We build small machines for plastic-window workshops. The next one is an air-driven bench machine that drives two self-drilling screws at once through a PVC profile into the steel bar inside it. Today people do this by hand, one screw at a time, and pick up every screw. We want 60 machines a year, and the first ones should go to workshops that know us. A sheet-metal and machining shop makes the parts. It builds no moulds or press tools, and one fitter assembles.

Profiles are 20 to 90 mm high and 60 to 135 mm wide. They come as 3 m bars that must pass straight through. The first screw sits 20 to 40 mm from the back edge, the two are 50 to 100 mm apart, and their seats can differ in height. Some jobs need only one screw. Users run four profile families and change over several times a shift, without tools or a ruler. Screws are PH2, 15 to 40 mm long, with 3 to 4.2 mm shanks and 6 to 8.5 mm heads. Each needs 250 N of push and 2.5 N m, and the tips burn near 3,000 rpm. Heads must end flush. On a 70 mm profile with 25 mm screws I want a pair in 2 s. Carry 1 kg of screws per side.

Workshops have 7 bar and 900 l/min at the bench, but no mains there, and plenty of swarf. Both hands hold the profile, so it starts by foot. Whatever grips the profile must stay under the 150 N safety limit for fingers. The operator must be able to clear a jam in the screw feed without tools. It bolts to our 500 x 500 mm stand with four M8 screws. Keep it within 800 mm long, 450 wide, 1,300 high and 70 kg.

**Design reasoning**

**What the screws ask of the machine**

1. **Loads.** A 25 mm bore at 6 bar gives 491 mm² × 0.6 = 295 N before friction, against the 250 N needed. The frame must therefore take 590 N upward when both screws drive. The other load case is a stalled spindle, at 5.8 N m.

2. **Two complete screw units.** One common slide would be lighter, but it would stop both screws when the first reached depth. The seats differ in height and some jobs use one screw, so each unit has its own cylinder, slide, spindle and depth valve.

**Keeping the way open for a 3 m bar**

3. **One column and a side arm.** A portal would be stiffer, but its front leg would stand between the operator and the profile. A folded 4 mm steel column stands behind the profile. Two 35 × 35 × 3 tubes carry a 10 mm arm plate on its far side, 255 mm above the bench, and the bar passes beneath. The spindles lie on the column's middle plane, so their thrust bends the column only fore and aft, not sideways. Bending in the tubes is about 12 MPa.

4. **Height and stroke.** Raised noses clear the supports by 103 mm. A 20 mm profile needs 103 − 20 + 72 mm of nose travel = 155 mm, so the stroke is 160 mm.

**Changing profile without a ruler**

5. **Cross guide.** Both units slide 34 mm on two 16 mm bars, which puts the spindles 42 to 110 mm apart. With all the thrust at mid-span, each bar bends 295 × 255³ / (48 × 210,000 × 3,217) = 0.15 mm; 12 mm bars would bend 0.48 mm. A turret with four stop screws gives each unit its four settings, and a hand lever locks it to the arm.

**Driving flush, whatever the height**

6. **Depth, not torque, ends the stroke.** A clutch could trip while the screw forms its thread in the steel, with the head still proud. Instead, a sprung nose stands on the profile, and an adjustable stud on it trips a valve on the carriage. But nothing limits torque below stall if the depth is set wrongly, and 5.8 N m can break a screw. This stays open: the motors' air needs a regulator, set to what the screws bear, and the model has none yet.

7. **Spindle.** A 400 W vane motor with a 7:1 planetary stage gives 3.0 N m at half speed and runs free at 2,500 rpm. Two 6901 bearings take the thrust. The turned steel housing is clamped in a slit aluminium block.

8. **Slide.** The cylinder stands 56 mm behind and 14 mm beside the spindle, so the runner sees 295 × 0.058 = 17 N m. A size 15 miniature rail with a long runner is rated at roughly three times that; check this with the supplier. A floating coupler keeps side load off the piston rod.

9. **Nose.** Two hardened jaws hold the screw in a 60° funnel and swing open 8° each as it passes. The nose body is case-hardened steel, because blown screws strike it.

**One screw at a time, with air alone**

10. **Tilting hoppers.** A vibratory bowl normally wants a mains coil. A hopper that rocks through 52° needs only a cylinder: screws drop shank first into a slot and slide forward on their heads. Two full hoppers need about 2 × (2.4 kg × 0.2 m + 1 kg × 0.3 m) × 9.81 = 15 N m. A 20 mm bore on a 161 mm lever gives 188 N × 0.161 m = 30 N m. It lifts the lower hopper, and a link rod takes the upper one along.

11. **Separator.** The rails fall at 25° to a slide with a notch one shank deep. It carries the first screw 13 mm to a drop hole, and an air jet sends it down a 14 × 10 hose. A 15 mm screw cannot turn over in a 10 mm bore.

**Hands near the work**

12. **Clamp.** A 16 mm bore gives 201 mm² × 0.7 = 141 N at full supply pressure, so no regulator fault at 7 bar can pass 150 N. Its bracket slides 61 mm to suit the width. Screws alone would lock it under the profile and need a hexagon key, so an arm of the bracket runs to an M8 hand lever in front of the profile. 60 N at 60 mm on the lever gives 3.6 / (0.2 × 0.008) = 2,250 N and, at a friction of 0.15, about 340 N of hold. The two screws in the bracket's other slot only touch it, set with threadlocker, and guide it.

13. **Sequence.** The pedal shuts the clamp and loads the screws, and after 0.5 s the slides start. Letting go lifts them. A polycarbonate guard shields two sides of the units from 260 mm up, but the work opening stays open.

**Making 60 a year**

- Frame, hopper boxes and sheet covers: laser-cut, folded or sawn steel, welded where they carry load, then powder coated.
- Plates and blocks of the units: aluminium 6061-T6, laser-cut or sawn to outline, then drilled in jigs or milled. Bores that must line up are reamed in one set-up.
- Housing, caps, pins and hopper lugs: turned from free-cutting steel.
- Screw tracks: C45 rails with hardened, ground edges; the track plate is O1 tool steel.
- Nose, jaws and separator slide: milled and case hardened; the jaws and the slide are then ground on their flanks.
- Bought: cylinders, motors with gears, valves, rails, bearings, bits and pedal.

**Tubes and hoses**

- Oiled air runs in 10 mm tube to the dump valve and from the motor valves to the motors; dry signals run in 4 mm tube.
- Most valves sit inside the column. The outer unit's bundle leaves at the top and arches down, with slack for the stroke.
- Feed hoses bend to about 65 mm radius. I estimate that a 40 mm screw needs 50 mm; to be tested.

**Assembly**

1. Weld and coat the frame; fit fence, supports and clamp.
2. Build the valve plate on the bench and screw it into the column.
3. Build spindles and units. Thread both units onto the bars between their posts, so that the bars align the posts, then bolt the guide to the arm.
4. Build both feeders, join them and bolt them to the head post.
5. Fit the tilt cylinder, hang the hoppers and connect the link rod.
6. Run the tubes from the valves, then fit cover, air unit, guard and pedal and connect them; set depth and throttles.

In service, the separator cover comes off with one thumb screw. A bit is pulled out through the jaws. Only about 6 mm of it shows with the nose pushed up, so that takes pliers.

**Check against the brief**

- Profile height 20 to 90 mm: met, 15 to 103 by stroke and opening. Width 60 to 135 mm: met for clamping, 53 to 154. Below about 95 mm only the inner screw lands on the profile.
- First screw 20 to 40 mm from the back edge: met, 15 to 49. Spacing 50 to 100 mm: missed for some pairs. The spindles stand 42 to 110 apart, but the outer one reaches only 91 to 125 from the back edge. With the first screw at 20 mm the spacing is 71 to 105, and at 40 mm it is 51 to 85. The outer unit must come in to 20 + 50 = 70 mm, a shift of 55 mm. Its far end may stay at 125 mm, because the nose's feet reach 9 mm past the screw and the widest profile ends at 135 mm. The stops have to be worked out for this, because a turret turns only with its unit pushed in past the longest stop. With stops for 20 and 70, 30 and 80, and 40 and 90 mm, units standing at 30 and 80 would have to come within 40 mm of each other to turn either turret, and their spindle clamps meet at 41.
- 3 m bars pass through: met, with the pedal and its tubes on the floor. One screw or two: met, by a selector.
- Four families without tools: met, once the stops are set. The clamp's 40 mm stroke takes up smaller differences in width; for larger ones the hand lever frees its bracket, which is set by eye.
- 250 N: not shown. About 275 N is left after the nose springs, but seal friction can take a tenth of the 295 N. The push at the bit has to be measured; a shortfall needs a larger bore. 2.5 N m, below 3,000 rpm: met with 3.0 N m at full motor pressure and 2,500 rpm.
- Given screw range and flush heads: to be tested.
- A pair in 2 s: to be tested. Loading 0.5, approach 0.25, driving 0.55 and return 0.35 make about 1.7 s. A 40 mm screw in a 20 mm profile takes about 2.3 s.
- 1 kg per side: met. That is about a third of a litre, and the hopper holds well over one.
- Air only at 7 bar: met. 900 l/min with both motors running: to be tested.
- Swarf: not shown. The base has a window for it to fall through and the hoppers have lids, but the cross bars still need wipers.
- Foot start: met. Clamp below 150 N: met, 141 N.
- Feed jams cleared without tools: to be tested at the separator. At the nose an ear clip holds the hose, so a joint that opens by hand must replace it.
- 800 × 450 × 1,300 mm: met, about 705 × 400 × 1,150 with hoppers swinging and tubes included.
- 70 kg: met, 61 kg. Stand with four M8: the holes, 352 × 198 mm apart, fit on its top; the buyer must say whether its own holes match.
- 60 a year without moulds or press tools: met. With one fitter: open until the first machines' assembly is timed.

**Trade-offs I accept, and two hazards I do not**

- A 40 mm screw hangs up to about 28 mm below the nose. On profiles above 75 mm it stands on the work until the nose comes down over it.
- With no profile in place, a nose goes down to the bench until the pedal is released. If the clamp's bracket is set far in, the outer nose lands on the bracket instead and may drive its screw into it. Each slide must stay up unless a valve feels the profile beneath it; where that valve sits has to be worked out.
- The open work area relies on hold-to-run control, and the risk assessment must judge that. A pedal does not keep hands off the screws, so the guard must reach down on all sides to just above the profile, set by hand for each family; its gaps have to be worked out.

The model that follows doesn't have the lower guard, the profile valves, the outer unit's longer reach, the motors' regulator, the cross bars' wipers or the hose joint that opens by hand yet. The guard and the valves hold up its release because hands are at risk, and the reach because it alters the arm plate and the stops.

design.py (build123d, millimetres) builds the pieces and their assembly, and ends with product, the parts list, where each made piece names the folder of its shop programs. Its other words: bodies: what moves as one, the first standing still; joins: how the copies of a body hold; joints: a tree, each at 0 in the pose drawn; stops: copies that meet at the end of a range; loops: pins that close a linkage; couples: gears, screws, belts and cables; followers: pushed along until they touch; springs: their two ends; cables: drawn only; order: each copy with the way it comes from, and how far; show: about six seconds of the product at work; beside: lies by the product; yearly: how many are made in a year; spec: the ratings, loads, sizes and flows of such a product; drives: what moves each axis; tools: tool points with their payload. Part 1 of 4:

FILE: design.py
"""Twin-spindle pneumatic screwdriving machine for window profiles, with two tilting hoppers."""

import math
from functools import cache

from build123d import *


X, Y, Z = Vector(1, 0, 0), Vector(0, 1, 0), Vector(0, 0, 1)
CUT = Mode.SUBTRACT
CLEAR = {3: 3.4, 4: 4.5, 5: 5.5, 6: 6.6, 8: 9}
PITCH = {3: 0.5, 4: 0.7, 5: 0.8, 6: 1, 8: 1.25, 10: 1.5}
LEAD_IN = 0.5
CLINCH = {4: (5.4, 7.9), 5: (6.4, 8.7)}  # self-clinching nuts: hole, body
G18, G14, G38 = (9.73, 0.907), (13.16, 1.337), (16.66, 1.337)  # pipe threads to ISO 228: diameter, pitch
CYLINDER_THREAD, PISTON_THREAD = (22, 1.5), (10, 1.25)  # end and rod threads to ISO 6432

# Frame. Its pieces are drawn about the machine's origin, on the floor under the base.
WALL, SHEET = 4, 1.5
BASE_X, BASE_HALF, BASE_FOOT, BASE_TOP = (-216, 184), 120, 142, 22
BASE_WINDOW = (-8, 158, -34, 34)
BENCH_HOLES = [(x, y) for x in (-192, 160) for y in (-99, 99)]  # M8, for the 500 x 500 stand
BOSS_D = 18  # bosses carry these bolts down to the bench
COLUMN_X, COLUMN_HALF, COLUMN_TOP = (-216, -101), 75, 585
COLUMN_SHOULDER = (-148, 532)  # where the slope of the side walls starts along x and ends in height
COVER_LAP, COVER_SCREWS = 17, [(-208, 100), (-208, 300)]
INLET_HOLE, LEVER_HOLE, REAR_HOLE = (-130, 335), (-158, 212), (-45, 48)
FAR_HOLES, FLOOR_HOLE, GROMMET_HOLE = [(-176, 176), (-182, 130)], (-160, 56), 24  # ways for the tubes to panel and clamp
STIFFENER_X, STIFFENER_T, STIFFENER_HOLES = (-213, -107), 8, [(y, 9.5) for y in (51, 63)]  # two bars under the column carry its moment to the base's walls
TUBE_SIZE, TUBE_WALL = 35, 3
ARM_TUBES = {"lower": (-40, 290), "upper": (20, 520)}  # near end, underside
ARM_X, ARM_Y, ARM_Z = (-108, 230), (132, 142), (255, 625)
ARM_WINDOW = (-40, 183, 385, 562)
POST_Y = (59, 71)
HEAD_POST = [(-185, 480, 5), (-112, 480, 5), (-112, 592, 6), (-75, 592, 6), (-42, 690, 20), (-42, 728, 10), (15, 728, 5), (15, 825, 5), (-50, 825, 8), (-100, 671, 10), (-122, 671, 6), (-185, 532, 10)]
POST_BOLTS = [(-168, 498), (-130, 498), (-130, 562)]
FENCE_FOOT, FENCE_HEIGHT, FENCE_HALF, FENCE_T = 46, 42, 116, 5
FENCE_X, FENCE_SETTING = -4, 5  # the face clears the inner nose's branch, and its slots let it go only further back
FENCE_BOLTS = [(-38, -80), (-38, 80)]
RIB = (-88, -58, -112, 60, 25)
RIB_SCREWS = [(-73, -90), (-73, 40)]
SUPPORT_X, SUPPORT_Y, SUPPORT_W, SUPPORT_H, SUPPORT_SCREWS = (2, 148), 45, 15, 10, (22, 128)  # they end where the arm of the clamp's bracket passes
CLAMP_Y, CLAMP_FACE, CLAMP_STROKE, CLAMP_SIZE, CLAMP_T, CLAMP_BORE = 71, 150, 40, 36, 5, 16
CLAMP_BOLTS, CLAMP_SCREWS, CLAMP_SETTING = (68, 84), [(180, -13), (232, 13)], 61  # for profiles 55 to 152 wide
CLAMP_LEVER = (170, 0)  # the hand lever that locks the clamp's bracket, in front of the widest profile
GUARD_X, GUARD_Y, GUARD_Z, GUARD_T = (-85, 207), (-122, 115), (260, 597, 715), 4
GUARD_SCREWS, GUARD_LEVELS, HOLDER_SCREWS = (-76, -59), (578, 375), (-60, -44)
ANGLE_SIZE, ANGLE_T, ANGLE_HOLE, ANGLE_Z, ANGLE_SCREWS = 15, 3, 9, (270, 600), (290, 570)
TIMER = (-83, -117, 600, 31, 74)  # its corner, section and length
TIMER_SCREWS = [(-68, -98), (-68, -62)]
SERVICE = (-185, -115, 440)  # middle of the air service unit, on its port axis
SERVICE_SCREWS, SERVICE_BOLTS = [(-189, 478), (-167, 478)], [(-6, 10), (8, 10)]
PLATE_T, PLATE_HALF, PLATE_Z = 5, 66, (34, 318)  # the valve plate inside the column
PLATE_SCREWS = [(37, 101), (37, 250), (-37, 250)]
MANIFOLD_Y, MANIFOLD_T, MANIFOLD_HALF, MANIFOLD_Z, VALVE_PITCH, VALVE_EARS, VALVE_FEET = 33, 25, 33, (85, 295), 24, 29, (-19, 0, 19)  # ports 3, 1 and 5
MANIFOLD_SCREWS = [(y, z) for y in (-VALVE_EARS, VALVE_EARS) for z in (94, 286)]
ROWS = {"outer motor": "Motor valve", "inner motor": "Motor valve", "outer reload": "Reload valve", "inner reload": "Reload valve", "hopper": "Hopper valve", "clamp": "Clamp valve", "outer feed": "Feed valve", "inner feed": "Feed valve"}
VALVE_ROWS = [274 - VALVE_PITCH * k for k in range(len(ROWS))]
LOGIC_Y, LOGIC_PITCH, LOGIC_EARS, LOGIC_GAP = -37, 18, 25.5, 26  # the gap in the row passes the eject valve
LOGIC = {"reset": "Shuttle valve", "oscillator": "Oscillator", "outer check": "Check valve", "inner check": "Check valve", "supply": "Distributor", "outer eject": "Shuttle valve", "inner eject": "Shuttle valve", "outer timer": "Load timer", "inner timer": "Load timer", "outer memory": "Memory valve", "inner memory": "Memory valve", "outer delay": "Delay valve", "inner delay": "Delay valve", "pedal": "Signal tee"}
LOGIC_ROWS = [306 - LOGIC_PITCH * k - LOGIC_GAP * (k > 4) for k in range(len(LOGIC))]
PANEL_X, PANEL_Y, PANEL_Z, PANEL_SCREWS = 208, 176, {"stop": 424, "reset": 382, "selector": 346, "feed regulator": 312}, [(168, 305), (168, 365)]

# Cross guide
BAR_D, BAR_Y, BAR_Z = 16, 112, (308, 345)
GUIDE_Y = 97  # near face of the two posts
BAR_SEAT, POST_DOWEL, POST_DOWELS = (16.03, 16), (6, 20), (380, 550)  # bore and length: short seats let the bars follow a slight bow of the arm
HANDLE_Z, HANDLE_SLOT = sum(BAR_Z) / 2, 15  # each unit is shifted by a handle between its bars
FRONT_POST_X, FRONT_POST_Z, FRONT_POST_BOLTS = (187, 227), (262, 612), (280, 470, 590)
REAR_POST_X, REAR_POST_Z, REAR_POST_BOLTS = (-60, -44), (275, 465), (285, 385, 456)
TURRET_Z, TURRET_D, TURRET_T, TURRET_R = 435, 36, 16, 12
STOPS, STOP_GAP = (10, 22, 32, 0), 10  # the four settings from the outer end of the shift
LOCK_Z, SHIFT, SHIFT_OUT = 595, 34, 10  # the spindles stand 42 to 110 apart

# Screw units. The fixed pieces are drawn about the back plate's middle, the moving ones about the nose tip; +x is outward.
UNITS = {"inner": (21, -1, 14), "outer": (111, 1, 65)}  # spindle x, hand, height of the nose tip
TIP_UP, FEED_STROKE, NOSE_TRAVEL, JAW_OPEN = 135, 160, 72, 8  # for profiles 16 to 100 high and heads to 8.5
OFFSET = 14  # from the spindle to the middle of the back plate
BACK_HALF, BACK_Y, BACK_Z = 33, (82, 92), (172, 740)
RAIL_Z, RAIL_SCREWS = (175, 405), [190 + 40 * k for k in range(6)]  # miniature profile rail size 15
RUNNER_Z, RUNNER_Y, RUNNER_HOLES = 235, 66, 12.5
CYLINDER_Y, CYLINDER_BODY = 56, 69.5 + FEED_STROKE
HEAD_BLOCK_Z, HEAD_BLOCK_SCREWS, THRUST_SCREWS = (700, 718), 19, 17.5
COVER_BLOCK_Z, COVER_Y, COVER_Z, COVER_BLOCK_SCREWS = (505, 530), 37.5, (442, 530), 22.5
COVER_SCREW_X, THROTTLE_D = 17, 12
SHIFT_BLOCK_Z, SHIFT_SCREWS = (281, 372), [(x, z) for x in (-25, 25) for z in (288, 365)]
PAD_SCREWS, DOG_SCREWS, DOG_Z, DOG_X = 22, 9, TURRET_Z + TURRET_R + 1, (-15, 26)
SLIDE_Y, SLIDE_Z, SLIDE_SCREWS = (24, 32), (218, 425), (226, 241, 256)
FEED_BLOCK_Z, FEED_THREAD, TOP_ROD = (215, 265), 18, 115
COUPLER_D, COUPLER_LENGTH, COUPLER_THREAD = 24, 35, 15  # a floating coupler keeps side load off the piston rod
CLAMP_Z, CLAMP_HOLES = (338, 364), (25, 41, -14.5)  # spindle clamp: heights; pinch screws, fixing screws from the front and from behind
RODS, ROD_Y, ROD_D, ROD_Z = (26, 44), 15.5, 8, (94, 260)
ROD_GUIDE_Z, ROD_GUIDE_SCREWS, ROD_GUIDE_SINK = (218, 260), (232, 246), 3.4
DOWEL, GUIDE_DOWELS, CLAMP_DOWELS = (4, 14), (223, 255), (33.5, -14.5)  # dowels set rod guide and spindle clamp on the slide plate
HOLDER_Z, SPRING_Z, SPRING_ROOM = (90, 120), 105, 8  # the holder clears the fence at the end of the stroke
NOSE_SCREWS, NOSE_SCREW = [(7.5, 101), (7.5, 115)], (5, 20, 8)  # fitted screws set the nose on its holder: shoulder, its length, thread length
TRIP_X, TRIP_THREAD, TRIP_PRESS = 58, (10, 1), 2.5  # the depth valve switches with the bit 4.5 past the feet
NOSE_HALF, NOSE_BOTTOM, NOSE_TOP, SCREW_WAY = 8, 28, 120, 9  # the way takes heads to 8.5
FOOT_T, JAW_TIP = 2, 2.5  # the nose stands on two feet, and the jaws swing clear of the work between them
BRANCH_ANGLE, BRANCH_Z, BRANCH_LENGTH = 15, 42, 86
ROD_THREAD, SHAFT_THREAD, SHAFT_FLATS, SNOUT_FLATS, CAP_FLATS = 12, 12, 7, (22, 10), (30, 14)
HOSE_SOCKET, JAW_SEAT, JAW_CORNER = 14, 6.5, 0.5
JAW_THROAT, JAW_FUNNEL, JAW_BORE, FUNNEL_ANGLE = (4.4, 11), (10, 15.85), (10.2, 15.89), 60  # diameter and height of the funnel that leads the screw in
CLAMP_LUG, SLIT = 31, 1.5
BIT_WAY = 7.5  # passes the bit's hexagon, so a worn bit is pulled out through the jaws
JAW_PIN, JAW_SPRING_Z, JAW_HALF = (10.5, 40), 55, 6.5
SPRING_SEAT, SPRING_SEAT_DEPTH = 4.3, 2
BIT_TIP, BIT_LENGTH, BIT_HEX = 66, 152, 6.35  # quarter-inch hexagon to ISO 1173
HOUSING_D, HOUSING_Z, MOTOR_D, GEAR_RATIO = 36, (237, 364), 30, 7
BEARING_Z, GEAR_Z, MOTOR_Z = 248, 264, (288, 348)  # two bearings 6901, planetary stage and vane motor
NUT_THREAD, CAP_THREAD, SNOUT_D, SNOUT_Z = (27, 1.5), (32, 1), 25, NOSE_TOP + NOSE_TRAVEL
SHAFT_Z, CAP_TOP, CAP_PORTS, EXHAUST_X = (223, 276), 386, (-8.5, 8.5), 10
CAP_NOSE, CAP_GROOVE, SEAL_BORE = (12, 3), (30, 361, 363), (32.4, 360)  # O-ring 30 x 1.5, squeezed 20% in a plain bore
KEY_Z, KEY_FLOOR = 270, 13.8  # two set screws key the gear ring to the housing

# Feeders and hoppers, drawn about the hopper's pivot.
PIVOT, HEAD_STEP = Vector(-66, -46, 803), 150
HEAD_HALF, CHEEK_T = 85, 15
FRONT_T, SPACER_T = 4, POST_Y[0] - PIVOT.Y - HEAD_HALF
CHUTE_ANGLE, HOPPER_ANGLE = 32, 29
TRACK_ANGLE, RAIL_STEP, RAIL_END = 25, 0.3, 0.6  # the rails' tops meet on the pivot, so no gap opens as the hopper swings; each track lies a step below the last
SLOT, RAIL_T, SHIM = 4.6, 5, 0.5  # takes shanks to 4.2; shims set the hopper's slot from 3.6 to 5.6
SEAT_LEVEL, SEAT_S, SEAT_SCREWS, HOLDER_T = -5, (39, 93), (46, 86), 3
HOLDER_SLOT, CHUTE_SCREWS, HOLDER_DROP = (48, 60), (47, 85), 17
SEPARATOR_X, SEPARATOR_Y, SEPARATOR_Z = (88, 117), (-70, 31), (-89, -52)
PICK_X, DROP_X, DROP_Y, SEPARATOR_STROKE = 103.4, 101, -15, 13  # where the first screw waits, and where it falls
GROOVE_X, GROOVE_FLOOR, SCREW_ROOM, HEAD_WAY = (98.6, 110.1), -61, 10.4, 9.6
WEDGE, FUNNEL = (100.4, 9), 16  # the slide's notch is one shank deep behind the tip of its wedge
TRACK_Y, TRACK_SCREWS, TRACK_KNEE, TRACK_FOOT, PICK_ANGLE = (-27, 10), [(113.5, -22), (113.5, 5)], 99, 107, 15  # the track falls all the way to the pick-off
ROOF_X, ROOF_Y, ROOF_Z, SEPARATOR_TOP, THUMB_SCREW = 94, (-63, -5.5), -43, -36, (94, -50)
PUSHER, PUSHER_HOLES, PUSHER_SCREWS = (102.5, -43.5), 10, [(95, -67), (110, -67)]
STOP_SCREW, FRONT_SCREWS, BODY_SCREWS = (104, -55), (-66, -82), [(-48, -74), (18, -74)]
FLANGE_SCREWS, DROP_D, DROP_OFFSET, DROP_BEND, DROP_R = [(102, -29), (102, 13)], 11, 31, 30, 70  # a 40 mm screw passes bends of 65 in the tubes, and of 50 in the hoses
FLANGE_T, FLANGE_Y, TUBE_SOCKET, JET_SEAT, JET_D = 28, (-36, 20), 7, 11, 2.5  # the jet blows down the drop tube at 45 degrees and draws the screw in
HOSE_D, HOSE_GRIP, HOSE_CLIP, SLEEVE, SLEEVE_GRIP = 14, 20, 7, 58, 16  # polyurethane hose 14 x 10
LINK_X, LINK_Z, LINK_HOLES = (37, 81), (-55, 27), [(44, -27), (75, -47)]
LINK_SCREWS, LINK_PIN, LINK_TOP_SCREWS, KEEPER = [(44, -39.5), (58, -48.5)], (60, -3), [(46, 15), (72, 15)], 8
HOPPER_X, HOPPER_Z = (-369, -39), (-9, 48, 67)  # underside, top at the back, top at the front
FLOOR_SLOPE, RAIL_SCREW_Z, HOPPER_RAIL_SCREWS = 22, -15, (-70, -160, -196, -248, -338)
LUG_Y, LUG_D, LID_SCREWS = 62.2, 18, 68
GATE_SCREWS, GATE_GAP = [(16, 31), (16, 52)], 4
LUG_THREAD, LUG_FLATS, LINK_THREAD, FOOT_THREAD, FOOT_SEAT = 15, 26, 18, 14, 12
LINK_BALL, TILT_EYE = (-358, 14), (-178, -34)
PUSHER_T, TILT_LUG_T, LUG_PLATE_T, STUD_PLATE_T, PIVOT_SHOULDER, SHOULDER_THREAD = 5, 8, 4, 3, 30, 11
TILT_Y, TILT_LEAN, TILT_LENGTH, TILT_STROKE = SLOT / 2 + RAIL_T + SHIM + SHEET + TILT_LUG_T / 2, 12.5, 312, 160
PEDAL_AT, PEDAL_TURN = (270, 128, 0), 19

LID_SLOPE = math.degrees(math.atan2(HOPPER_Z[2] - HOPPER_Z[1], HOPPER_X[1] - HOPPER_X[0]))
LID = Pos(HOPPER_X[1], 0, HOPPER_Z[2]) * Rot(0, -LID_SLOPE, 0)
CHUTE, TRACK = Rot(0, CHUTE_ANGLE, 0), Rot(0, TRACK_ANGLE, 0)
BRANCH = Pos(0, 0, BRANCH_Z) * Rot(0, BRANCH_ANGLE, 0)
LOWER_HOPPER = Pos(PIVOT) * Rot(0, -HOPPER_ANGLE, 0)


def point(frame, *at):
    return (frame * Pos(*at)).position


def flat(frame, x, z):
    """A point of a frame that is turned about y, seen from the side."""
    p = point(frame, x, 0, z)
    return p.X, p.Z


def rail_end(x, level, angle=CHUTE_ANGLE):
    """Where a line of the chute at that level meets the upright plane at x."""
    return x, level / math.cos(math.radians(angle)) - x * math.tan(math.radians(angle))


EYE = point(LOWER_HOPPER, TILT_EYE[0], TILT_Y, TILT_EYE[1])
TILT_AXIS = Vector(-math.sin(math.radians(TILT_LEAN)), 0, math.cos(math.radians(TILT_LEAN)))
FOOT = EYE - TILT_AXIS * TILT_LENGTH
REACH, CRANK = math.hypot(FOOT.X - PIVOT.X, FOOT.Z - PIVOT.Z), math.hypot(*TILT_EYE)
SWING = math.degrees(math.acos((REACH**2 + CRANK**2 - (TILT_LENGTH + TILT_STROKE) ** 2) / (2 * REACH * CRANK)) - math.acos((REACH**2 + CRANK**2 - TILT_LENGTH**2) / (2 * REACH * CRANK)))


# Features


def outline(points):
    """A sketch through (u, v) or (u, v, corner radius)."""
    corners = []
    for before, here, after in zip(points[-1:] + points[:-1], points, points[1:] + points[:1]):
        p = Vector(*here[:2])
        if len(here) < 3:
            corners.append([p])
            continue
        u, v, r = (Vector(*before[:2]) - p).normalized(), (Vector(*after[:2]) - p).normalized(), here[2]
        half = math.radians(u.get_angle(v)) / 2
        corners.append([p + u * (r / math.tan(half)), p + (u + v).normalized() * (r / math.sin(half) - r), p + v * (r / math.tan(half))])
    with BuildSketch(mode=Mode.PRIVATE) as sketch:
        with BuildLine():
            for corner, following in zip(corners, corners[1:] + corners[:1]):
                if len(corner) == 3:
                    ThreePointArc(*corner)
                if (following[0] - corner[-1]).length > 1e-6:
                    Line(corner[-1], following[0])
        make_face()
    return sketch.sketch


def oblong(u0, u1, v0, v1, r=0):
    return [(u, v, r) if r else (u, v) for u, v in ((u0, v0), (u1, v0), (u1, v1), (u0, v1))]


def folded(points, t, r):
    """The section of a folded sheet: one face runs through the points, and the metal lies to their left."""
    line = [Vector(*p) for p in points]
    lefts = [Z.cross((b - a).normalized()) for a, b in zip(line, line[1:])]
    face, back = [points[0]], [tuple(line[0] + lefts[0] * t)[:2]]
    for p, a, b in zip(line[1:], lefts, lefts[1:]):
        inward = a.cross(b).Z > 0
        face.append((p.X, p.Y, r + t if inward else r))
        back.append((*tuple(p + (a + b) * (t / (1 + a.dot(b))))[:2], r if inward else r + t))
    return [*face, points[-1], tuple(line[-1] + lefts[-1] * t)[:2], *back[::-1]]


def plan(points, z0, z1, mode=Mode.ADD):
    extrude(Plane.XY.offset(z0) * outline(points), z1 - z0, dir=Z, mode=mode)


def side(points, y0, y1, mode=Mode.ADD):
    extrude(Plane.XZ.offset(-y0) * outline(points), y1 - y0, dir=Y, mode=mode)


def front(points, x0, x1, mode=Mode.ADD):
    extrude(Plane.YZ.offset(x0) * outline(points), x1 - x0, dir=X, mode=mode)


def turned(points, mode=Mode.ADD):
    """A profile of (diameter, z), revolved about z."""
    revolve(Plane.XZ * outline([(p[0] / 2, *p[1:]) for p in points]), Axis.Z, mode=mode)


def block(x0, x1, y0, y1, z0, z1, mode=Mode.ADD):
    with Locations(((x0 + x1) / 2, (y0 + y1) / 2, (z0 + z1) / 2)):
        Box(abs(x1 - x0), abs(y1 - y0), abs(z1 - z0), mode=mode)


def spot(at, way):
    return Plane(origin=at, z_dir=way).location


def pegs(points, way, d, length, mode=Mode.ADD):
    with Locations([spot(p, way) for p in points]):
        Cylinder(d / 2, length, align=(Align.CENTER, Align.CENTER, Align.MIN), mode=mode)


def holes(points, way, d, depth):
    pegs(points, way, d, depth, CUT)


def tapped(points, way, size, depth):
    """Blind threads, drilled three pitches deeper. size: metric coarse, or (diameter, pitch)."""
    d, pitch = size if isinstance(size, tuple) else (size, PITCH[size])
    holes(points, way, d, depth)
    holes(points, way, round(d - pitch, 1), depth + 3 * pitch)


def countersinks(points, way, d):
    with Locations([spot(p, way) for p in points]):
        Cone(d / 2, 0, d / 2, align=(Align.CENTER, Align.CENTER, Align.MIN), mode=CUT)


def sunk(points, way, size, depth):
    """Holes for countersunk screws to ISO 10642."""
    holes(points, way, CLEAR[size], depth)
    countersinks(points, way, 2.24 * size)


def seats(points, way, d, depth):
    """Reamed holes with a lead-in."""
    holes(points, way, d, depth)
    countersinks(points, way, d + 2 * LEAD_IN)


def hexagon(across, z0, z1, mode=Mode.ADD):
    r = across / math.sqrt(3)
    plan([(r * math.cos(k * math.pi / 3), r * math.sin(k * math.pi / 3)) for k in range(6)], z0, z1, mode)


def ports(points, way, d, length=10):
    """Push-in sockets for a tube of that diameter."""
    pegs(points, way, d + 4, length)
    holes([Vector(p) + way * length for p in points], -way, d + 0.2, length - 3)


# Frame


@cache
def make_base():
    with BuildPart() as base:
        inner, under = BASE_HALF - WALL, BASE_TOP - WALL
        front(folded([(-BASE_FOOT, 0), (-inner, 0), (-inner, under), (inner, under), (inner, 0), (BASE_FOOT, 0)], WALL, WALL), *BASE_X)
        plan(oblong(*BASE_WINDOW, 3), under, BASE_TOP, CUT)
        holes([(x, y, BASE_TOP) for x, y in BENCH_HOLES + FENCE_BOLTS + [CLAMP_LEVER]], -Z, CLEAR[8], WALL)
        holes([(x, y, BASE_TOP) for x, y in RIB_SCREWS + [(x, CLAMP_Y) for x in CLAMP_BOLTS]], -Z, CLEAR[6], WALL)
        holes([(x, y, BASE_TOP) for x in SUPPORT_SCREWS for y in (-SUPPORT_Y, SUPPORT_Y)], -Z, CLEAR[5], WALL)
        holes([(*FLOOR_HOLE, BASE_TOP)], -Z, GROMMET_HOLE, WALL)
    return base.part


@cache
def make_base_stiffener():
    half, under = BASE_HALF - WALL, BASE_TOP - WALL
    with BuildPart() as bar:
        front([(-half, 1), (half, 1), (half, under, WALL + 1), (-half, under, WALL + 1)], 0, STIFFENER_T)
        holes([(0, y, z) for y, z in STIFFENER_HOLES], X, 7, STIFFENER_T)
    return bar.part


@cache
def make_base_boss():
    with BuildPart() as boss:
        turned(oblong(CLEAR[8], BOSS_D, 0, BASE_TOP - WALL))
    return boss.part


@cache
def make_column():
    (back, face), half = COLUMN_X, COLUMN_HALF
    with BuildPart() as column:
        plan(folded([(back, -half), (face, -half), (face, half), (back, half)], WALL, WALL), BASE_TOP, COLUMN_TOP)
        side([(back, COLUMN_SHOULDER[1]), (COLUMN_SHOULDER[0], COLUMN_TOP), (back, COLUMN_TOP)], -half, half, CUT)
        holes([(x, -half, z) for x, z in COVER_SCREWS], Y, 4, 2 * half)
        holes([(FOOT.X, -half, FOOT.Z)], Y, CLEAR[6], 2 * half)
        holes([(INLET_HOLE[0], -half, INLET_HOLE[1])], Y, GROMMET_HOLE, WALL)
        holes([(LEVER_HOLE[0], -half, LEVER_HOLE[1])], Y, 16.3, WALL)
        holes([(x, -half, z) for x, z in SERVICE_SCREWS], Y, 4, WALL)
        holes([(x, half, z) for x, z in POST_BOLTS], -Y, CLEAR[8], WALL)
        holes([(x, half, z) for x, z in FAR_HOLES], -Y, GROMMET_HOLE, WALL)
        holes([(face, y, z) for y, z in PLATE_SCREWS], -X, CLEAR[5], WALL)
        holes([(face, y, z - 14) for y in HOLDER_SCREWS for z in GUARD_LEVELS], -X, 4, WALL)
    return column.part


@cache
def make_column_cover():
    back, half = COLUMN_X[0] - SHEET, COLUMN_HALF + SHEET
    with BuildPart() as cover:
        plan(folded([(back + SHEET + COVER_LAP, half), (back - SHEET, half), (back - SHEET, -half), (back + SHEET + COVER_LAP, -half)], SHEET, SHEET), BASE_TOP + 6, COLUMN_SHOULDER[1])
        holes([(x, -half, z) for x, z in COVER_SCREWS], Y, CLEAR[4], 2 * half)
        holes([(back, *REAR_HOLE)], -X, 18, SHEET)
    return cover.part


@cache
def make_arm_tube(which):
    length = ARM_Y[0] - ARM_TUBES[which][0]
    with BuildPart() as tube:
        side(oblong(0, TUBE_SIZE, 0, TUBE_SIZE, 4), 0, length)
        side(oblong(TUBE_WALL, TUBE_SIZE - TUBE_WALL, TUBE_WALL, TUBE_SIZE - TUBE_WALL, 4 - TUBE_WALL), 0, length, CUT)
    return tube.part


def make_lower_arm_tube():
    return make_arm_tube("lower")


def make_upper_arm_tube():
    return make_arm_tube("upper")


@cache
def make_arm_plate():
    far = ARM_Y[1]
    with BuildPart() as arm:
        side(oblong(*ARM_X, *ARM_Z, 6), *ARM_Y)
        side(oblong(*ARM_WINDOW, 8), *ARM_Y, CUT)
        for x, hand, _ in UNITS.values():
            ends = sorted((x + hand * (OFFSET + SHIFT_OUT + 6), x + hand * (OFFSET + SHIFT_OUT - SHIFT - 4)))
            side(oblong(*ends, LOCK_Z - 4.5, LOCK_Z + 4.5, 3.9), *ARM_Y, CUT)
            side(oblong(ends[0] - 4, ends[1] + 4, HANDLE_Z - HANDLE_SLOT / 2, HANDLE_Z + HANDLE_SLOT / 2, 7), *ARM_Y, CUT)
        seats([(sum(FRONT_POST_X) / 2, ARM_Y[0], z) for z in POST_DOWELS], Y, POST_DOWEL[0] + 0.02, 10)
        holes([(sum(FRONT_POST_X) / 2, far, z) for z in FRONT_POST_BOLTS], -Y, CLEAR[8], 10)
        holes([(sum(REAR_POST_X) / 2, far, z) for z in REAR_POST_BOLTS], -Y, CLEAR[6], 10)
        holes([(x, far, z) for x, z in PANEL_SCREWS], -Y, 6, 10)
    return arm.part


@cache
def make_head_post():
    with BuildPart() as post:
        side(HEAD_POST, *POST_Y)
        holes([(x, POST_Y[1], z) for x, z in POST_BOLTS], -Y, 8, 12)
        holes([(PIVOT.X + x, POST_Y[1], PIVOT.Z + z) for x, z in LINK_SCREWS + LINK_TOP_SCREWS], -Y, CLEAR[6], 12)
    return post.part


@cache
def make_fence():
    with BuildPart() as fence:
        side(folded([(-FENCE_FOOT, 0), (0, 0), (0, FENCE_HEIGHT)], FENCE_T, FENCE_T), -FENCE_HALF, FENCE_HALF)
        for x, y in FENCE_BOLTS:
            plan(oblong(x - FENCE_X - 4.5, x - FENCE_X + FENCE_SETTING + 4.5, y - 4.5, y + 4.5, 4.5), 0, FENCE_T, CUT)
    return fence.part


@cache
def make_base_rib():
    with BuildPart() as rib:
        block(*RIB[:4], 0, RIB[4])
        tapped([(x, y, 0) for x, y in RIB_SCREWS], Z, 6, 12)
    return rib.part


@cache
def make_profile_support():
    with BuildPart() as support:
        block(*SUPPORT_X, -SUPPORT_W / 2, SUPPORT_W / 2, 0, SUPPORT_H)
        sunk([(x, 0, SUPPORT_H) for x in SUPPORT_SCREWS], -Z, 5, SUPPORT_H)
    return support.part


@cache
def make_clamp_bracket():
    """Its arm passes the end of the profile support to the hand lever, and stays in front of the profile at every setting."""
    back, far, half = CLAMP_BOLTS[0] - 10, 242, CLAMP_SIZE / 2
    x, y = CLAMP_LEVER[0], CLAMP_LEVER[1] - CLAMP_Y
    with BuildPart() as bracket:
        plan([(back, -half, 4), (far - 28, -half, 4), (far - 28, y + 14, 4), (x - 14, y + 14, 4), (x - 14, y - 14, 4), (far, y - 14, 4), (far, half, 4), (back, half, 4)], 0, CLAMP_T)
        plan(oblong(x - 5, x + CLAMP_SETTING + 4.5, y - 4.5, y + 4.5, 4.5), 0, CLAMP_T, CUT)
        plan(oblong(CLAMP_BOLTS[0] - 4, CLAMP_BOLTS[1] + CLAMP_SETTING + 3.3, -3.3, 3.3, 3.3), 0, CLAMP_T, CUT)
        holes([(x, y, 0) for x, y in CLAMP_SCREWS], Z, 4, CLAMP_T)
    return bracket.part


@cache
def make_clamp_pad():
    with BuildPart() as pad:
        front(oblong(-18, 18, -12, 18, 3), 0, 12)
        holes([(0, y, 0) for y in (-10, 10)], X, CLEAR[4], 12)
        holes([(0, y, 0) for y in (-10, 10)], X, 8, 6)
    return pad.part


@cache
def make_guard():
    (back, face), (near, far), (bottom, low, top) = GUARD_X, GUARD_Y, GUARD_Z
    with BuildPart() as guard:
        plan(folded([(back, near), (face, near), (face, far)], GUARD_T, GUARD_T), bottom, top)
        side([(back, bottom, 4), (face, bottom), (face, top), (face - 2 * GUARD_T - 2, top), (back, low, 4)], near, far, Mode.INTERSECT)
        front([(near, bottom), (GUIDE_Y - 0.5, bottom, 4), (GUIDE_Y - 0.5, FRONT_POST_Z[1] + 6, 4), (far, FRONT_POST_Z[1] + 6, 4), (far, top, 4), (near, top)], back, face, Mode.INTERSECT)
        holes([(x, near, z) for x in GUARD_SCREWS for z in GUARD_LEVELS], Y, 6, GUARD_T)
        holes([(face, GUIDE_Y - ANGLE_HOLE, z + 20) for z in ANGLE_SCREWS], -X, 6, GUARD_T)
    return guard.part


@cache
def make_guard_holder(shelf=False):
    """Drawn about the height of its guard screws. The upper one has a shelf for the run-on timer."""
    face, near, t = COLUMN_X[1], GUARD_Y[0] + GUARD_T, HOLDER_T
    with BuildPart() as holder:
        plan(folded([(face, -35), (face, near), (GUARD_SCREWS[1] + 9, near)], t, t), -24, 12)
        if shelf:
            level = TIMER[2] - GUARD_LEVELS[0]
            side(folded([(TIMER[0] + TIMER[3], level), (face, level), (face, 12)], t, t), near + 10, TIMER[1] + TIMER[4])
            holes([(x, y, level) for x, y in TIMER_SCREWS], -Z, CLEAR[4], t)
        holes([(face, y, -14) for y in HOLDER_SCREWS], X, CLEAR[4], t)
        holes([(x, near, 0) for x in GUARD_SCREWS], Y, CLINCH[5][0], t)
    return holder.part


def make_timer_holder():
    return make_guard_holder(True)


@cache
def make_guard_angle():
    """Drawn about its outer corner."""
    s, t = ANGLE_SIZE, ANGLE_T
    with BuildPart() as angle:
        plan([(0, 0), (s, 0), (s, t), (t, t), (t, s), (0, s)], *ANGLE_Z)
        holes([(ANGLE_HOLE, 0, z) for z in ANGLE_SCREWS], Y, CLEAR[5], t)
        holes([(0, ANGLE_HOLE, z + 20) for z in ANGLE_SCREWS], X, CLEAR[5], t)
    return angle.part


@cache
def make_control_panel():
    far, t = ARM_Y[1], HOLDER_T
    with BuildPart() as panel:
        plan(folded([(PANEL_SCREWS[0][0] - 12, far), (PANEL_X, far), (PANEL_X, PANEL_Y + 28)], t, t), min(PANEL_Z.values()) - 22, max(PANEL_Z.values()) + 26)
        side(oblong(150, 186, 382, 460, 4), far, far + t, CUT)
        holes([(x, far, z) for x, z in PANEL_SCREWS], Y, CLEAR[6], t)
        holes([(PANEL_X, PANEL_Y, z) for z in PANEL_Z.values()], -X, 22.3, t)
    return panel.part


@cache
def make_valve_plate():
    """Drawn about its face on the column."""
    t = PLATE_T
    with BuildPart() as plate:
        front(oblong(-PLATE_HALF, PLATE_HALF, *PLATE_Z, 3), -t, 0)
        holes([(0, y, z) for y, z in PLATE_SCREWS], -X, 5, t)
        sunk([(0, MANIFOLD_Y + y, z) for y, z in MANIFOLD_SCREWS], -X, 4, t)
        holes([(0, LOGIC_Y + y, z) for y in (-LOGIC_EARS, LOGIC_EARS) for z in LOGIC_ROWS], -X, 3, t)
    return plate.part


# Cross guide


@cache
def make_guide_post(outer):
    (x0, x1), heights = (FRONT_POST_X, FRONT_POST_Z) if outer else (REAR_POST_X, REAR_POST_Z)
    face, way, middle = (x0, X, (x0 + x1) / 2) if outer else (x1, -X, (x0 + x1) / 2)
    with BuildPart() as post:
        block(x0, x1, GUIDE_Y, ARM_Y[0], *heights)
        seats([(x1, BAR_Y, z) for z in BAR_Z], -X, BAR_SEAT[0], x1 - x0)
        holes([(x1 - 8, GUIDE_Y, z) for z in BAR_Z], Y, 5, BAR_Y - GUIDE_Y)
        holes([(face, BAR_Y, TURRET_Z - TURRET_R)], way, 6.2, 14)
        if outer:
            seats([(x0, BAR_Y, z) for z in BAR_Z], X, BAR_D + 1, x1 - x0 - BAR_SEAT[1])
            holes([(middle, GUIDE_Y, z) for z in POST_DOWELS], Y, POST_DOWEL[0] - 0.02, ARM_Y[0] - GUIDE_Y)
            tapped([(face, BAR_Y, TURRET_Z)], way, 6, SHOULDER_THREAD + 2)
            tapped([(middle, ARM_Y[0], z) for z in FRONT_POST_BOLTS], -Y, 8, 17)
            tapped([(GUARD_X[1] - GUARD_T - ANGLE_HOLE, GUIDE_Y, z) for z in ANGLE_SCREWS], Y, 5, 11)
        else:
            holes([(face, BAR_Y, TURRET_Z)], way, 6, x1 - x0)
            tapped([(middle, ARM_Y[0], z) for z in REAR_POST_BOLTS], -Y, 6, 12)
    return post.part


def make_front_post():
    return make_guide_post(True)


def make_rear_post():
    return make_guide_post(False)


BAR_LENGTH = FRONT_POST_X[1] - REAR_POST_X[0]


@cache
def make_cross_bar():
    d = BAR_D
    with BuildPart() as bar:
        turned([(0, 0), (d - 2, 0), (d, 1), (d, BAR_LENGTH - 1), (d - 2, BAR_LENGTH), (0, BAR_LENGTH)])
    return bar.part


@cache
def make_stop_turret():
    d, t = TURRET_D, TURRET_T - 0.2
    with BuildPart() as turret:
        turned([(0, 0), (d - 1, 0), (d, 0.5), (d, t - 0.5), (d - 1, t), (0, t)])
        seats([(0, 0, t)], -Z, 8, t)
        holes([p.position for p in PolarLocations(TURRET_R, 4)], Z, 5, t)
    return turret.part


@cache
def make_shift_block():
    with BuildPart() as shift:
        block(-BACK_HALF, BACK_HALF, BACK_Y[1], ARM_Y[0] - 3, *SHIFT_BLOCK_Z)
        for way in (X, -X):
            seats([Vector(0, BAR_Y, z) - way * BACK_HALF for z in BAR_Z], way, 20, BACK_HALF)
        tapped([(x, BACK_Y[1], z) for x, z in SHIFT_SCREWS], Y, 5, 12)
        tapped([(0, ARM_Y[0] - 3, HANDLE_Z)], -Y, 8, 16)
    return shift.part


@cache
def make_lock_pad():
    with BuildPart() as pad:
        block(-29, 29, BACK_Y[1], ARM_Y[0], LOCK_Z - 12, LOCK_Z + 12)
        tapped([(x, BACK_Y[1], LOCK_Z) for x in (-PAD_SCREWS, PAD_SCREWS)], Y, 5, 12)
        tapped([(0, ARM_Y[0], LOCK_Z)], -Y, 8, 22)
    return pad.part


@cache
def make_stop_dog():
    with BuildPart() as dog:
        block(*DOG_X, BACK_Y[1], BAR_Y + 6, DOG_Z - 6, DOG_Z + 6)
        tapped([(x, BACK_Y[1], DOG_Z) for x in (-DOG_SCREWS, DOG_SCREWS)], Y, 4, 8)
    return dog.part


# Screw units


@cache
def make_back_plate():
    near, far = BACK_Y
    with BuildPart() as plate:
        side(oblong(-BACK_HALF, BACK_HALF, *BACK_Z, 2), near, far)
        sunk([(0, far, z) for z in RAIL_SCREWS], -Y, 4, far - near)
        holes([(x, near, z) for x, z in SHIFT_SCREWS], Y, CLEAR[5], far - near)
        for s in (-1, 1):
            holes([(s * PAD_SCREWS, near, LOCK_Z), (s * COVER_BLOCK_SCREWS, near, sum(COVER_BLOCK_Z) / 2)], Y, CLEAR[5], far - near)
            holes([(s * DOG_SCREWS, near, DOG_Z)], Y, CLEAR[4], far - near)
            holes([(s * HEAD_BLOCK_SCREWS, near, sum(HEAD_BLOCK_Z) / 2)], Y, CLEAR[6], far - near)
            holes([(s * THRUST_SCREWS, near, HEAD_BLOCK_Z[1] + 10)], Y, 5, far - near)
    return plate.part


@cache
def make_cylinder_block():
    with BuildPart() as head:
        plan([(-28, BACK_Y[0]), (-28, 48, 2), (-16, 46, 10), (-9, 40, 5), (9, 40, 5), (16, 46, 10), (28, 48, 2), (28, BACK_Y[0])], *HEAD_BLOCK_Z)
        holes([(0, CYLINDER_Y, HEAD_BLOCK_Z[0])], Z, CYLINDER_THREAD[0], HEAD_BLOCK_Z[1] - HEAD_BLOCK_Z[0])
        tapped([(x, BACK_Y[0], sum(HEAD_BLOCK_Z) / 2) for x in (-HEAD_BLOCK_SCREWS, HEAD_BLOCK_SCREWS)], -Y, 6, 17)
    return head.part


@cache
def make_thrust_bar():
    with BuildPart() as bar:
        side(oblong(-BACK_HALF, BACK_HALF, HEAD_BLOCK_Z[1], BACK_Z[1], 2), BACK_Y[0] - WALL, BACK_Y[0])
        holes([(x, BACK_Y[0], HEAD_BLOCK_Z[1] + 10) for x in (-THRUST_SCREWS, THRUST_SCREWS)], -Y, CLEAR[5], WALL)
    return bar.part


@cache
def make_cover_block():
    """Drawn about its middle height, so that it serves either hand: the top valve is screwed in, the throttle passes through."""
    half, near, h = BACK_HALF - SHEET - 0.3, COVER_Y + SHEET, (COVER_BLOCK_Z[1] - COVER_BLOCK_Z[0]) / 2
    with BuildPart() as fork:
        plan([(-half, BACK_Y[0]), (-half, near, 2), (half, near, 2), (half, BACK_Y[0])], -h, h)
        plan(oblong(-14, 14, CYLINDER_Y - 14, BACK_Y[0] + 20, 14), -h, h, CUT)
        holes([(-COVER_BLOCK_SCREWS, CYLINDER_Y, h)], -Z, TRIP_THREAD[0], 2 * h)
        holes([(COVER_BLOCK_SCREWS, CYLINDER_Y, h)], -Z, THROTTLE_D + 0.5, 2 * h)
        for s in (-1, 1):
            tapped([(s * COVER_BLOCK_SCREWS, BACK_Y[0], 0)], -Y, 5, 12)
            tapped([(s * COVER_SCREW_X, near, 0)], Y, 4, 7.6)
    return fork.part


@cache
def make_slide_cover():
    with BuildPart() as cover:
        plan(folded([(-BACK_HALF, BACK_Y[0] - 0.5), (-BACK_HALF, COVER_Y), (BACK_HALF, COVER_Y), (BACK_HALF, BACK_Y[0] - 0.5)], SHEET, SHEET), *COVER_Z)
        holes([(s * COVER_SCREW_X, COVER_Y, sum(COVER_BLOCK_Z) / 2) for s in (-1, 1)], Y, CLEAR[4], SHEET)
    return cover.part


RUNNER_SCREWS = [(x, RUNNER_Z + z) for x in (-RUNNER_HOLES, RUNNER_HOLES) for z in (-RUNNER_HOLES, RUNNER_HOLES)]


@cache
def make_feed_block():
    near = SLIDE_Y[1]
    with BuildPart() as feed:
        block(-28, 28, near, RUNNER_Y, *FEED_BLOCK_Z)
        holes([(x, near, z) for x, z in RUNNER_SCREWS], Y, CLEAR[3], RUNNER_Y - near)
        holes([(x, near, z) for x, z in RUNNER_SCREWS], Y, 6.5, RUNNER_Y - near - 12)
        tapped([(0, near, z) for z in SLIDE_SCREWS], Y, 5, 13)
        tapped([(0, CYLINDER_Y, FEED_BLOCK_Z[1])], -Z, PISTON_THREAD, FEED_THREAD)
        tapped([(x, CYLINDER_Y, FEED_BLOCK_Z[1]) for x in (-COVER_BLOCK_SCREWS, COVER_BLOCK_SCREWS)], -Z, 5, FEED_THREAD)
    return feed.part


CLAMP_LEVELS = (CLAMP_Z[0] + 7, CLAMP_Z[1] - 7)
SLIDE_DOWELS = [(sum(RODS) / 2, z) for z in GUIDE_DOWELS] + [(x, sum(CLAMP_Z) / 2) for x in CLAMP_DOWELS]


@cache
def make_slide_plate():
    """Drawn about its middle plane, so that it serves either hand."""
    t, (low, high) = SLIDE_Y[1] - SLIDE_Y[0], SLIDE_Z
    inner, outer = OFFSET - BACK_HALF, OFFSET + BACK_HALF
    with BuildPart() as plate:
        side(oblong(inner, outer, low, high, 3), -t / 2, t / 2)
        holes([(OFFSET, -t / 2, z) for z in SLIDE_SCREWS], Y, CLEAR[5], t)
        holes([(CLAMP_HOLES[1], -t / 2, z) for z in CLAMP_LEVELS], Y, 5, t)
        holes([(CLAMP_HOLES[2], -t / 2, z) for z in CLAMP_LEVELS], Y, CLEAR[4], t)
        holes([(sum(RODS) / 2, -t / 2, z) for z in ROD_GUIDE_SCREWS], Y, 4, t)
        holes([(x, -t / 2, z) for x, z in SLIDE_DOWELS], Y, DOWEL[0] - 0.02, t)
    return plate.part


@cache
def make_spindle_clamp():
    """Drawn about its middle height, so that it serves either hand."""
    half, back, (pinch, fix, rear) = (CLAMP_Z[1] - CLAMP_Z[0]) / 2, SLIDE_Y[0], CLAMP_HOLES
    levels = [z - sum(CLAMP_Z) / 2 for z in CLAMP_LEVELS]
    with BuildPart() as clamp:
        plan([(-20.5, back), (-20.5, -23, 18), (10, -23, 12), (18.5, -12, 4.2), (CLAMP_LUG, -12, 2), (CLAMP_LUG, 12, 5.5), (47, 12, 2), (47, back)], -half, half)
        seats([(0, 0, half)], -Z, HOUSING_D, 2 * half)
        block(0, CLAMP_LUG, -SLIT / 2, SLIT / 2, -half, half, CUT)
        holes([(pinch, -12, z) for z in levels], Y, CLEAR[5], 12)
        tapped([(pinch, SLIT / 2, z) for z in levels], Y, 5, 14)
        holes([(fix, 12, z) for z in levels], Y, CLEAR[5], back - 12)
        tapped([(rear, back, z) for z in levels], -Y, 4, 7.2)
        seats([(x, back, 0) for x in CLAMP_DOWELS], -Y, DOWEL[0] + 0.02, DOWEL[1] / 2 + 0.5)
        holes([(x, back, 0) for x in CLAMP_DOWELS], -Y, DOWEL[0] - 0.2, DOWEL[1] / 2 + 2)
    return clamp.part


@cache
def make_rod_guide(hand):
    low, high = ROD_GUIDE_Z
    with BuildPart() as guide:
        block(hand * (RODS[0] - 7), hand * (TRIP_X + 8), NOSE_HALF, SLIDE_Y[0], low, high)
        for z, way in ((high, -Z), (low, Z)):
            seats([(hand * x, ROD_Y, z) for x in RODS], way, 10, (high - low) / 2)
        holes([(hand * TRIP_X, ROD_Y, high)], -Z, 9, high - low)
        holes([(hand * TRIP_X, ROD_Y, high)], -Z, TRIP_THREAD[0], 14)
        holes([(hand * sum(RODS) / 2, SLIDE_Y[0], z) for z in ROD_GUIDE_SCREWS], -Y, CLEAR[4], SLIDE_Y[0])
        holes([(hand * sum(RODS) / 2, NOSE_HALF, z) for z in ROD_GUIDE_SCREWS], Y, 7.5, ROD_GUIDE_SINK)
        seats([(hand * sum(RODS) / 2, SLIDE_Y[0], z) for z in GUIDE_DOWELS], -Y, DOWEL[0] + 0.02, SLIDE_Y[0])
    return guide.part


def make_outer_rod_guide():
    return make_rod_guide(1)


def make_inner_rod_guide():
    return make_rod_guide(-1)


@cache
def make_nose_holder(hand):
    (low, high), (d, shoulder, _) = HOLDER_Z, NOSE_SCREW
    with BuildPart() as holder:
        block(hand * 2, hand * (TRIP_X + 6), NOSE_HALF, SLIDE_Y[0] - 1, low, high)
        block(hand * (RODS[0] - SPRING_ROOM), hand * (RODS[1] + SPRING_ROOM), NOSE_HALF, SLIDE_Y[0], SPRING_Z, high, CUT)
        seats([(hand * x, ROD_Y, SPRING_Z) for x in RODS], -Z, ROD_D + 0.02, SPRING_Z - ROD_Z[0])
        sunk([(hand * x, ROD_Y, low) for x in RODS], Z, 4, high - low)
        seats([(hand * x, NOSE_HALF, z) for x, z in NOSE_SCREWS], Y, d, shoulder - 2 * NOSE_HALF + 0.6)
        holes([(hand * x, NOSE_HALF, z) for x, z in NOSE_SCREWS], Y, d - 0.2, shoulder - 2 * NOSE_HALF + 1.4)
        holes([(hand * x, NOSE_HALF, z) for x, z in NOSE_SCREWS], Y, 4, 15)
        tapped([(hand * TRIP_X, ROD_Y, high)], -Z, 5, 16)
    return holder.part


def make_outer_nose_holder():
    return make_nose_holder(1)


def make_inner_nose_holder():
    return make_nose_holder(-1)


@cache
def make_nose_rod():
    d, length = ROD_D, ROD_Z[1] - ROD_Z[0]
    with BuildPart() as rod:
        turned([(0, 0), (d - 1, 0), (d, 0.5), (d, length - 0.5), (d - 1, length), (0, length)])
        tapped([(0, 0, 0)], Z, 4, ROD_THREAD)
        tapped([(0, 0, length)], -Z, 4, ROD_THREAD)
    return rod.part


NOSE_EARS = (JAW_PIN[1] - 7, JAW_PIN[1] + 7, JAW_PIN[0] + 4.5)
HOSE_MOUTH = point(BRANCH, 0, 0, BRANCH_LENGTH)
BRANCH_WAY = (HOSE_MOUTH - point(BRANCH, 0, 0, 0)).normalized()


@cache
def make_nose():
    (low, high, reach), fork = NOSE_EARS, JAW_HALF + 0.2
    with BuildPart() as nose:
        side([(-10, NOSE_BOTTOM), (-fork - FOOT_T, 0), (fork + FOOT_T, 0), (10, NOSE_BOTTOM), (10, 52, 20), flat(BRANCH, 7.5, BRANCH_LENGTH), flat(BRANCH, -7.5, BRANCH_LENGTH), (flat(BRANCH, -7.5, 78.8)[0], NOSE_TOP, 3.5), (-9, NOSE_TOP), (-9, 54, 10), (-10, 50, 10)], -NOSE_HALF, NOSE_HALF)
        block(-10, 10, -reach, reach, low, high)
        fillet([e for e in nose.edges().filter_by(Axis.X) if abs(abs(e.center().Y) - NOSE_HALF) < 0.01 and round(e.center().Z) in (low, high)], JAW_CORNER)
        for s in (-1, 1):
            with BuildPart(mode=CUT) as slot:
                side(oblong(-fork, fork, -5, high + 4, 3.2), *sorted((s * JAW_SEAT, s * reach)))
                fillet(slot.faces().sort_by(Axis((0, 0, 0), Y * s))[0].edges(), JAW_CORNER)
            holes([(-10, s * JAW_PIN[0], JAW_PIN[1])], X, 2.98, 20)
            holes([(0, s * NOSE_HALF, JAW_SPRING_Z)], -Y * s, SPRING_SEAT, SPRING_SEAT_DEPTH)
        fillet([e for e in nose.edges().filter_by(GeomType.CIRCLE) if abs(abs(e.center().Y) - NOSE_HALF + SPRING_SEAT_DEPTH) < 0.01 and abs(2 * e.radius - SPRING_SEAT) < 0.01], JAW_CORNER)
        side(oblong(-fork, fork, -5, NOSE_BOTTOM, 3.2), -reach, reach, CUT)
        holes([(0, 0, 0)], Z, SCREW_WAY, 80)
        seats([(0, 0, NOSE_TOP)], -Z, BIT_WAY, 45)
        holes([HOSE_MOUTH], -BRANCH_WAY, SCREW_WAY, BRANCH_LENGTH)
        holes([(SCREW_WAY / 2, -NOSE_HALF, 77)], Y, 5.2, 2 * NOSE_HALF)  # vents the blow air and blunts the fork of the bores
        holes([HOSE_MOUTH], -BRANCH_WAY, DROP_D + 0.1, HOSE_SOCKET)
        seats([(x, -NOSE_HALF, z) for x, z in NOSE_SCREWS], Y, NOSE_SCREW[0], 2 * NOSE_HALF)
    return nose.part


@cache
def make_nose_tube():
    length = HOSE_SOCKET + HOSE_GRIP
    with BuildPart() as tube:
        turned(oblong(SCREW_WAY, DROP_D, 0, length))
        countersinks([(0, 0, length)], -Z, DROP_D - 0.2)  # leaves no ledge in the hose
    return tube.part


JAW_LEDGE, JAW_LENGTH, JAW_HEEL, JAW_EYE = NOSE_BOTTOM - 5, 60, JAW_SEAT + 0.1, 3.03


@cache
def make_jaw(stock=0):
    """Its heel lies on the nose and keeps the shut pair centred. stock: what is left on its flanks for grinding."""
    half = JAW_HALF + stock
    with BuildPart() as jaw:
        front([(0, JAW_TIP), (4.5, JAW_TIP), (12, 20, 10), (14.5, 34, 10), (15.5, JAW_LENGTH, 1.5), (11, JAW_LENGTH), (11, 48, 3.2), (7.6, 44, 3), (JAW_HEEL, 32), (JAW_HEEL, JAW_LEDGE, 2.6), (0, JAW_LEDGE)], -half, half)
        turned([(0, 0), (JAW_THROAT[0], 0), JAW_THROAT, JAW_FUNNEL, JAW_BORE, (JAW_BORE[0], NOSE_BOTTOM), (0, NOSE_BOTTOM)], CUT)
        holes([(-half, *JAW_PIN)], X, JAW_EYE, 2 * half)
        holes([(0, 11, JAW_SPRING_Z)], Y, SPRING_SEAT, 2.5)
    return jaw.part


LOWER_BORE = [(NUT_THREAD[0] + 1, HOUSING_Z[0]), (NUT_THREAD[0], HOUSING_Z[0] + 0.5), (NUT_THREAD[0], BEARING_Z - 1), (25, BEARING_Z - 1), (24, BEARING_Z - 0.5), (24, BEARING_Z + 12), (21, BEARING_Z + 12)]
UPPER_BORE = [(SEAL_BORE[0] + 1, HOUSING_Z[1]), (SEAL_BORE[0], HOUSING_Z[1] - 0.5), SEAL_BORE, (CAP_THREAD[0], SEAL_BORE[1]), (CAP_THREAD[0], MOTOR_Z[1] - 1), (MOTOR_D + 1, MOTOR_Z[1] - 1), (MOTOR_D, MOTOR_Z[1] - 1.5), (MOTOR_D, GEAR_Z), (21, GEAR_Z)]


@cache
def make_spindle_housing():
    d, (low, high) = HOUSING_D - 0.03, HOUSING_Z
    with BuildPart() as housing:
        turned([(d - 2, low), (d, low + 1), (d, high - 0.5), (d - 1, high), *UPPER_BORE, *LOWER_BORE[::-1]])
        holes([(0, -d / 2, KEY_Z)], Y, 3, d)
    return housing.part

@cache
def make_spindle_snout():
    d, neck = NUT_THREAD[0], SNOUT_D - 0.03
    with BuildPart() as snout:
        turned([(17, SNOUT_Z), (neck - 1, SNOUT_Z), (neck, SNOUT_Z + 0.5), (neck, HOUSING_Z[0]), (d, HOUSING_Z[0] + 1), (d, BEARING_Z - 4), (23.5, BEARING_Z - 2.25), (23.5, BEARING_Z), (21, BEARING_Z), (21, BEARING_Z - 2), (17, BEARING_Z - 2)])
        for s in (-1, 1):
            block(s * SNOUT_FLATS[0] / 2, s * 14, -10, 10, SNOUT_Z, SNOUT_Z + SNOUT_FLATS[1], CUT)
    return snout.part


INLET_WAY = Vector(CAP_PORTS[0], 0, CAP_TOP - 10 - MOTOR_Z[1])


@cache
def make_inlet_cap():
    """Air enters the motor through the middle of the cap's nose and leaves by the ring round it, at whatever angle the thread ends."""
    d, low, seat, (nose, step), (groove, start, end) = CAP_THREAD[0], MOTOR_Z[1], HOUSING_Z[1] + 0.5, CAP_NOSE, CAP_GROOVE
    outside, slant = HOUSING_D - 0.2, INLET_WAY.normalized()
    with BuildPart() as cap:
        turned([(0, low), (nose, low), (nose, low + step), (d - 1.6, low + step), (d, low + step + 0.8), (d, start), (groove, start), (groove, end), (d, end), (d, seat), (outside, seat), (outside, CAP_TOP - 0.5), (outside - 1, CAP_TOP), (0, CAP_TOP)])
        tapped([(x, 0, CAP_TOP) for x in CAP_PORTS], -Z, G14, 8)
        holes([Z * low - slant * 2], slant, 8, INLET_WAY.length + 2)
        holes([(EXHAUST_X, 0, low)], Z, 7, CAP_TOP - low - 10)
        for s in (-1, 1):
            block(-12, 12, s * CAP_FLATS[0] / 2, s * 20, CAP_TOP - CAP_FLATS[1], CAP_TOP, CUT)
    return cap.part


BEARING_SEAT = 12.01  # m5


@cache
def make_spindle_shaft(stock=0):
    """stock: what is left on the bearing seat for grinding."""
    (low, high), seat = SHAFT_Z, BEARING_SEAT + 2 * stock
    with BuildPart() as shaft:
        turned([(0, high), (9, high), (10, high - 0.5), (10, BEARING_Z + 14), (11, BEARING_Z + 14), (seat, BEARING_Z + 13 - 2 * stock), (seat, BEARING_Z), (15, BEARING_Z), (15, low + 0.5), (14, low), (0, low)])
        tapped([(0, 0, SHAFT_Z[0])], Z, 8, SHAFT_THREAD)
        for s in (-1, 1):
            block(s * SHAFT_FLATS / 2, s * 6, -6, 6, GEAR_Z, SHAFT_Z[1], CUT)
    return shaft.part


BIT_GUARD_Z = (134, 213, HOUSING_Z[0])


@cache
def make_bit_guard():
    low, band, high = BIT_GUARD_Z
    with BuildPart() as guard:
        turned([(SNOUT_D, low), (28, low), (28, band), (33, band), (34, band + 0.5), (34, high - 0.5), (33, high), (SNOUT_D + 1, high), (SNOUT_D, high - 0.5)])
        block(-1, 15, -15, 15, low, band - 2, CUT)  # open toward the feed branch
        holes([(-17, 0, (band + high) / 2)], X, 4, 8)
    return guard.part


# Feeders


@cache
def make_cheek(upper, near):
    """Drawn about its middle plane."""
    t, (x0, x1) = CHEEK_T, LINK_X
    leg = [(x1, -166, 4), (x0 + 8, -166, 6), (x0 + 1, -150, 6), (x0 + 1, -125, 3.2), (26, -125, 2)] if upper else [(x1, -114, 2), (26, -114, 2)]
    with BuildPart() as cheek:
        side([(-10, -8, 8), (-8, 9, 5), (7, 15, 4), (*flat(CHUTE, 36, SEAT_LEVEL), 2), (*flat(CHUTE, SEAT_S[1] + 3.5, SEAT_LEVEL), 3.2), (84, -47, 1), (SEPARATOR_X[1], -47, 1), (SEPARATOR_X[1], SEPARATOR_Z[0], 1), (x1, SEPARATOR_Z[0], 3.2), *leg, (26, -57, 12), (0, -17, 10)], -t / 2, t / 2)
        holes([(0, -t / 2, 0)], Y, 8, t)
        tapped([point(CHUTE, s, 0, SEAT_LEVEL) for s in SEAT_SCREWS], point(CHUTE, 0, 0, -1), 4, 10)
        tapped([(SEPARATOR_X[1], 0, z) for z in FRONT_SCREWS], -X, 5, 12)
        if near:
            holes([(STOP_SCREW[0], -t / 2, STOP_SCREW[1])], Y, 6, t)
        if not upper:
            holes([(x, -t / 2, z) for x, z in LINK_SCREWS], Y, 6, t)
        elif near:
            holes([(LINK_PIN[0], -t / 2, LINK_PIN[1] - HEAD_STEP)], Y, 12, t)
            holes([(x, -t / 2, z - HEAD_STEP) for x, z in LINK_TOP_SCREWS], Y, CLEAR[6], t)
        else:
            holes([(x, -t / 2, z - HEAD_STEP) for x, z in LINK_TOP_SCREWS], Y, 6, t)
    return cheek.part


def make_lower_near_cheek():
    return make_cheek(False, True)


def make_lower_far_cheek():
    return make_cheek(False, False)


def make_upper_near_cheek():
    return make_cheek(True, True)


def make_upper_far_cheek():
    return make_cheek(True, False)


@cache
def make_link_plate():
    """Drawn about its face on the cheeks."""
    t = CHEEK_T
    with BuildPart() as link:
        side(oblong(*LINK_X, *LINK_Z, 1), -t, 0)
        seats([(LINK_PIN[0], -t, LINK_PIN[1])], Y, 12, t)
        tapped([(LINK_PIN[0] + KEEPER + 1, -t, LINK_PIN[1])], Y, 3, 8)
        holes([(x, -t, z) for x, z in LINK_SCREWS], Y, CLEAR[6], t)
        holes([(LINK_SCREWS[0][0], -t, LINK_SCREWS[0][1])], Y, 11, 7)
        holes([(x, -t, z) for x, z in LINK_HOLES], Y, 4, t)
        tapped([(x, 0, z) for x, z in LINK_TOP_SCREWS], -Y, 6, 10.5)
    return link.part


@cache
def make_link_spacer():
    with BuildPart() as spacer:
        side(oblong(*LINK_X, *LINK_Z, 2), 0, SPACER_T)
        holes([(x, 0, z) for x, z in LINK_SCREWS + LINK_TOP_SCREWS], Y, CLEAR[6], SPACER_T)
    return spacer.part


@cache
def make_head_pin():
    with BuildPart() as pin:
        turned([(0, 4), (24, 4), (25, 3.5), (25, 0), (11.97, 0), (11.97, 1 - 2 * CHEEK_T), (10, -2 * CHEEK_T), (0, -2 * CHEEK_T)])
        holes([(KEEPER + 1, 0, 4)], -Z, CLEAR[3], 4)
    return pin.part
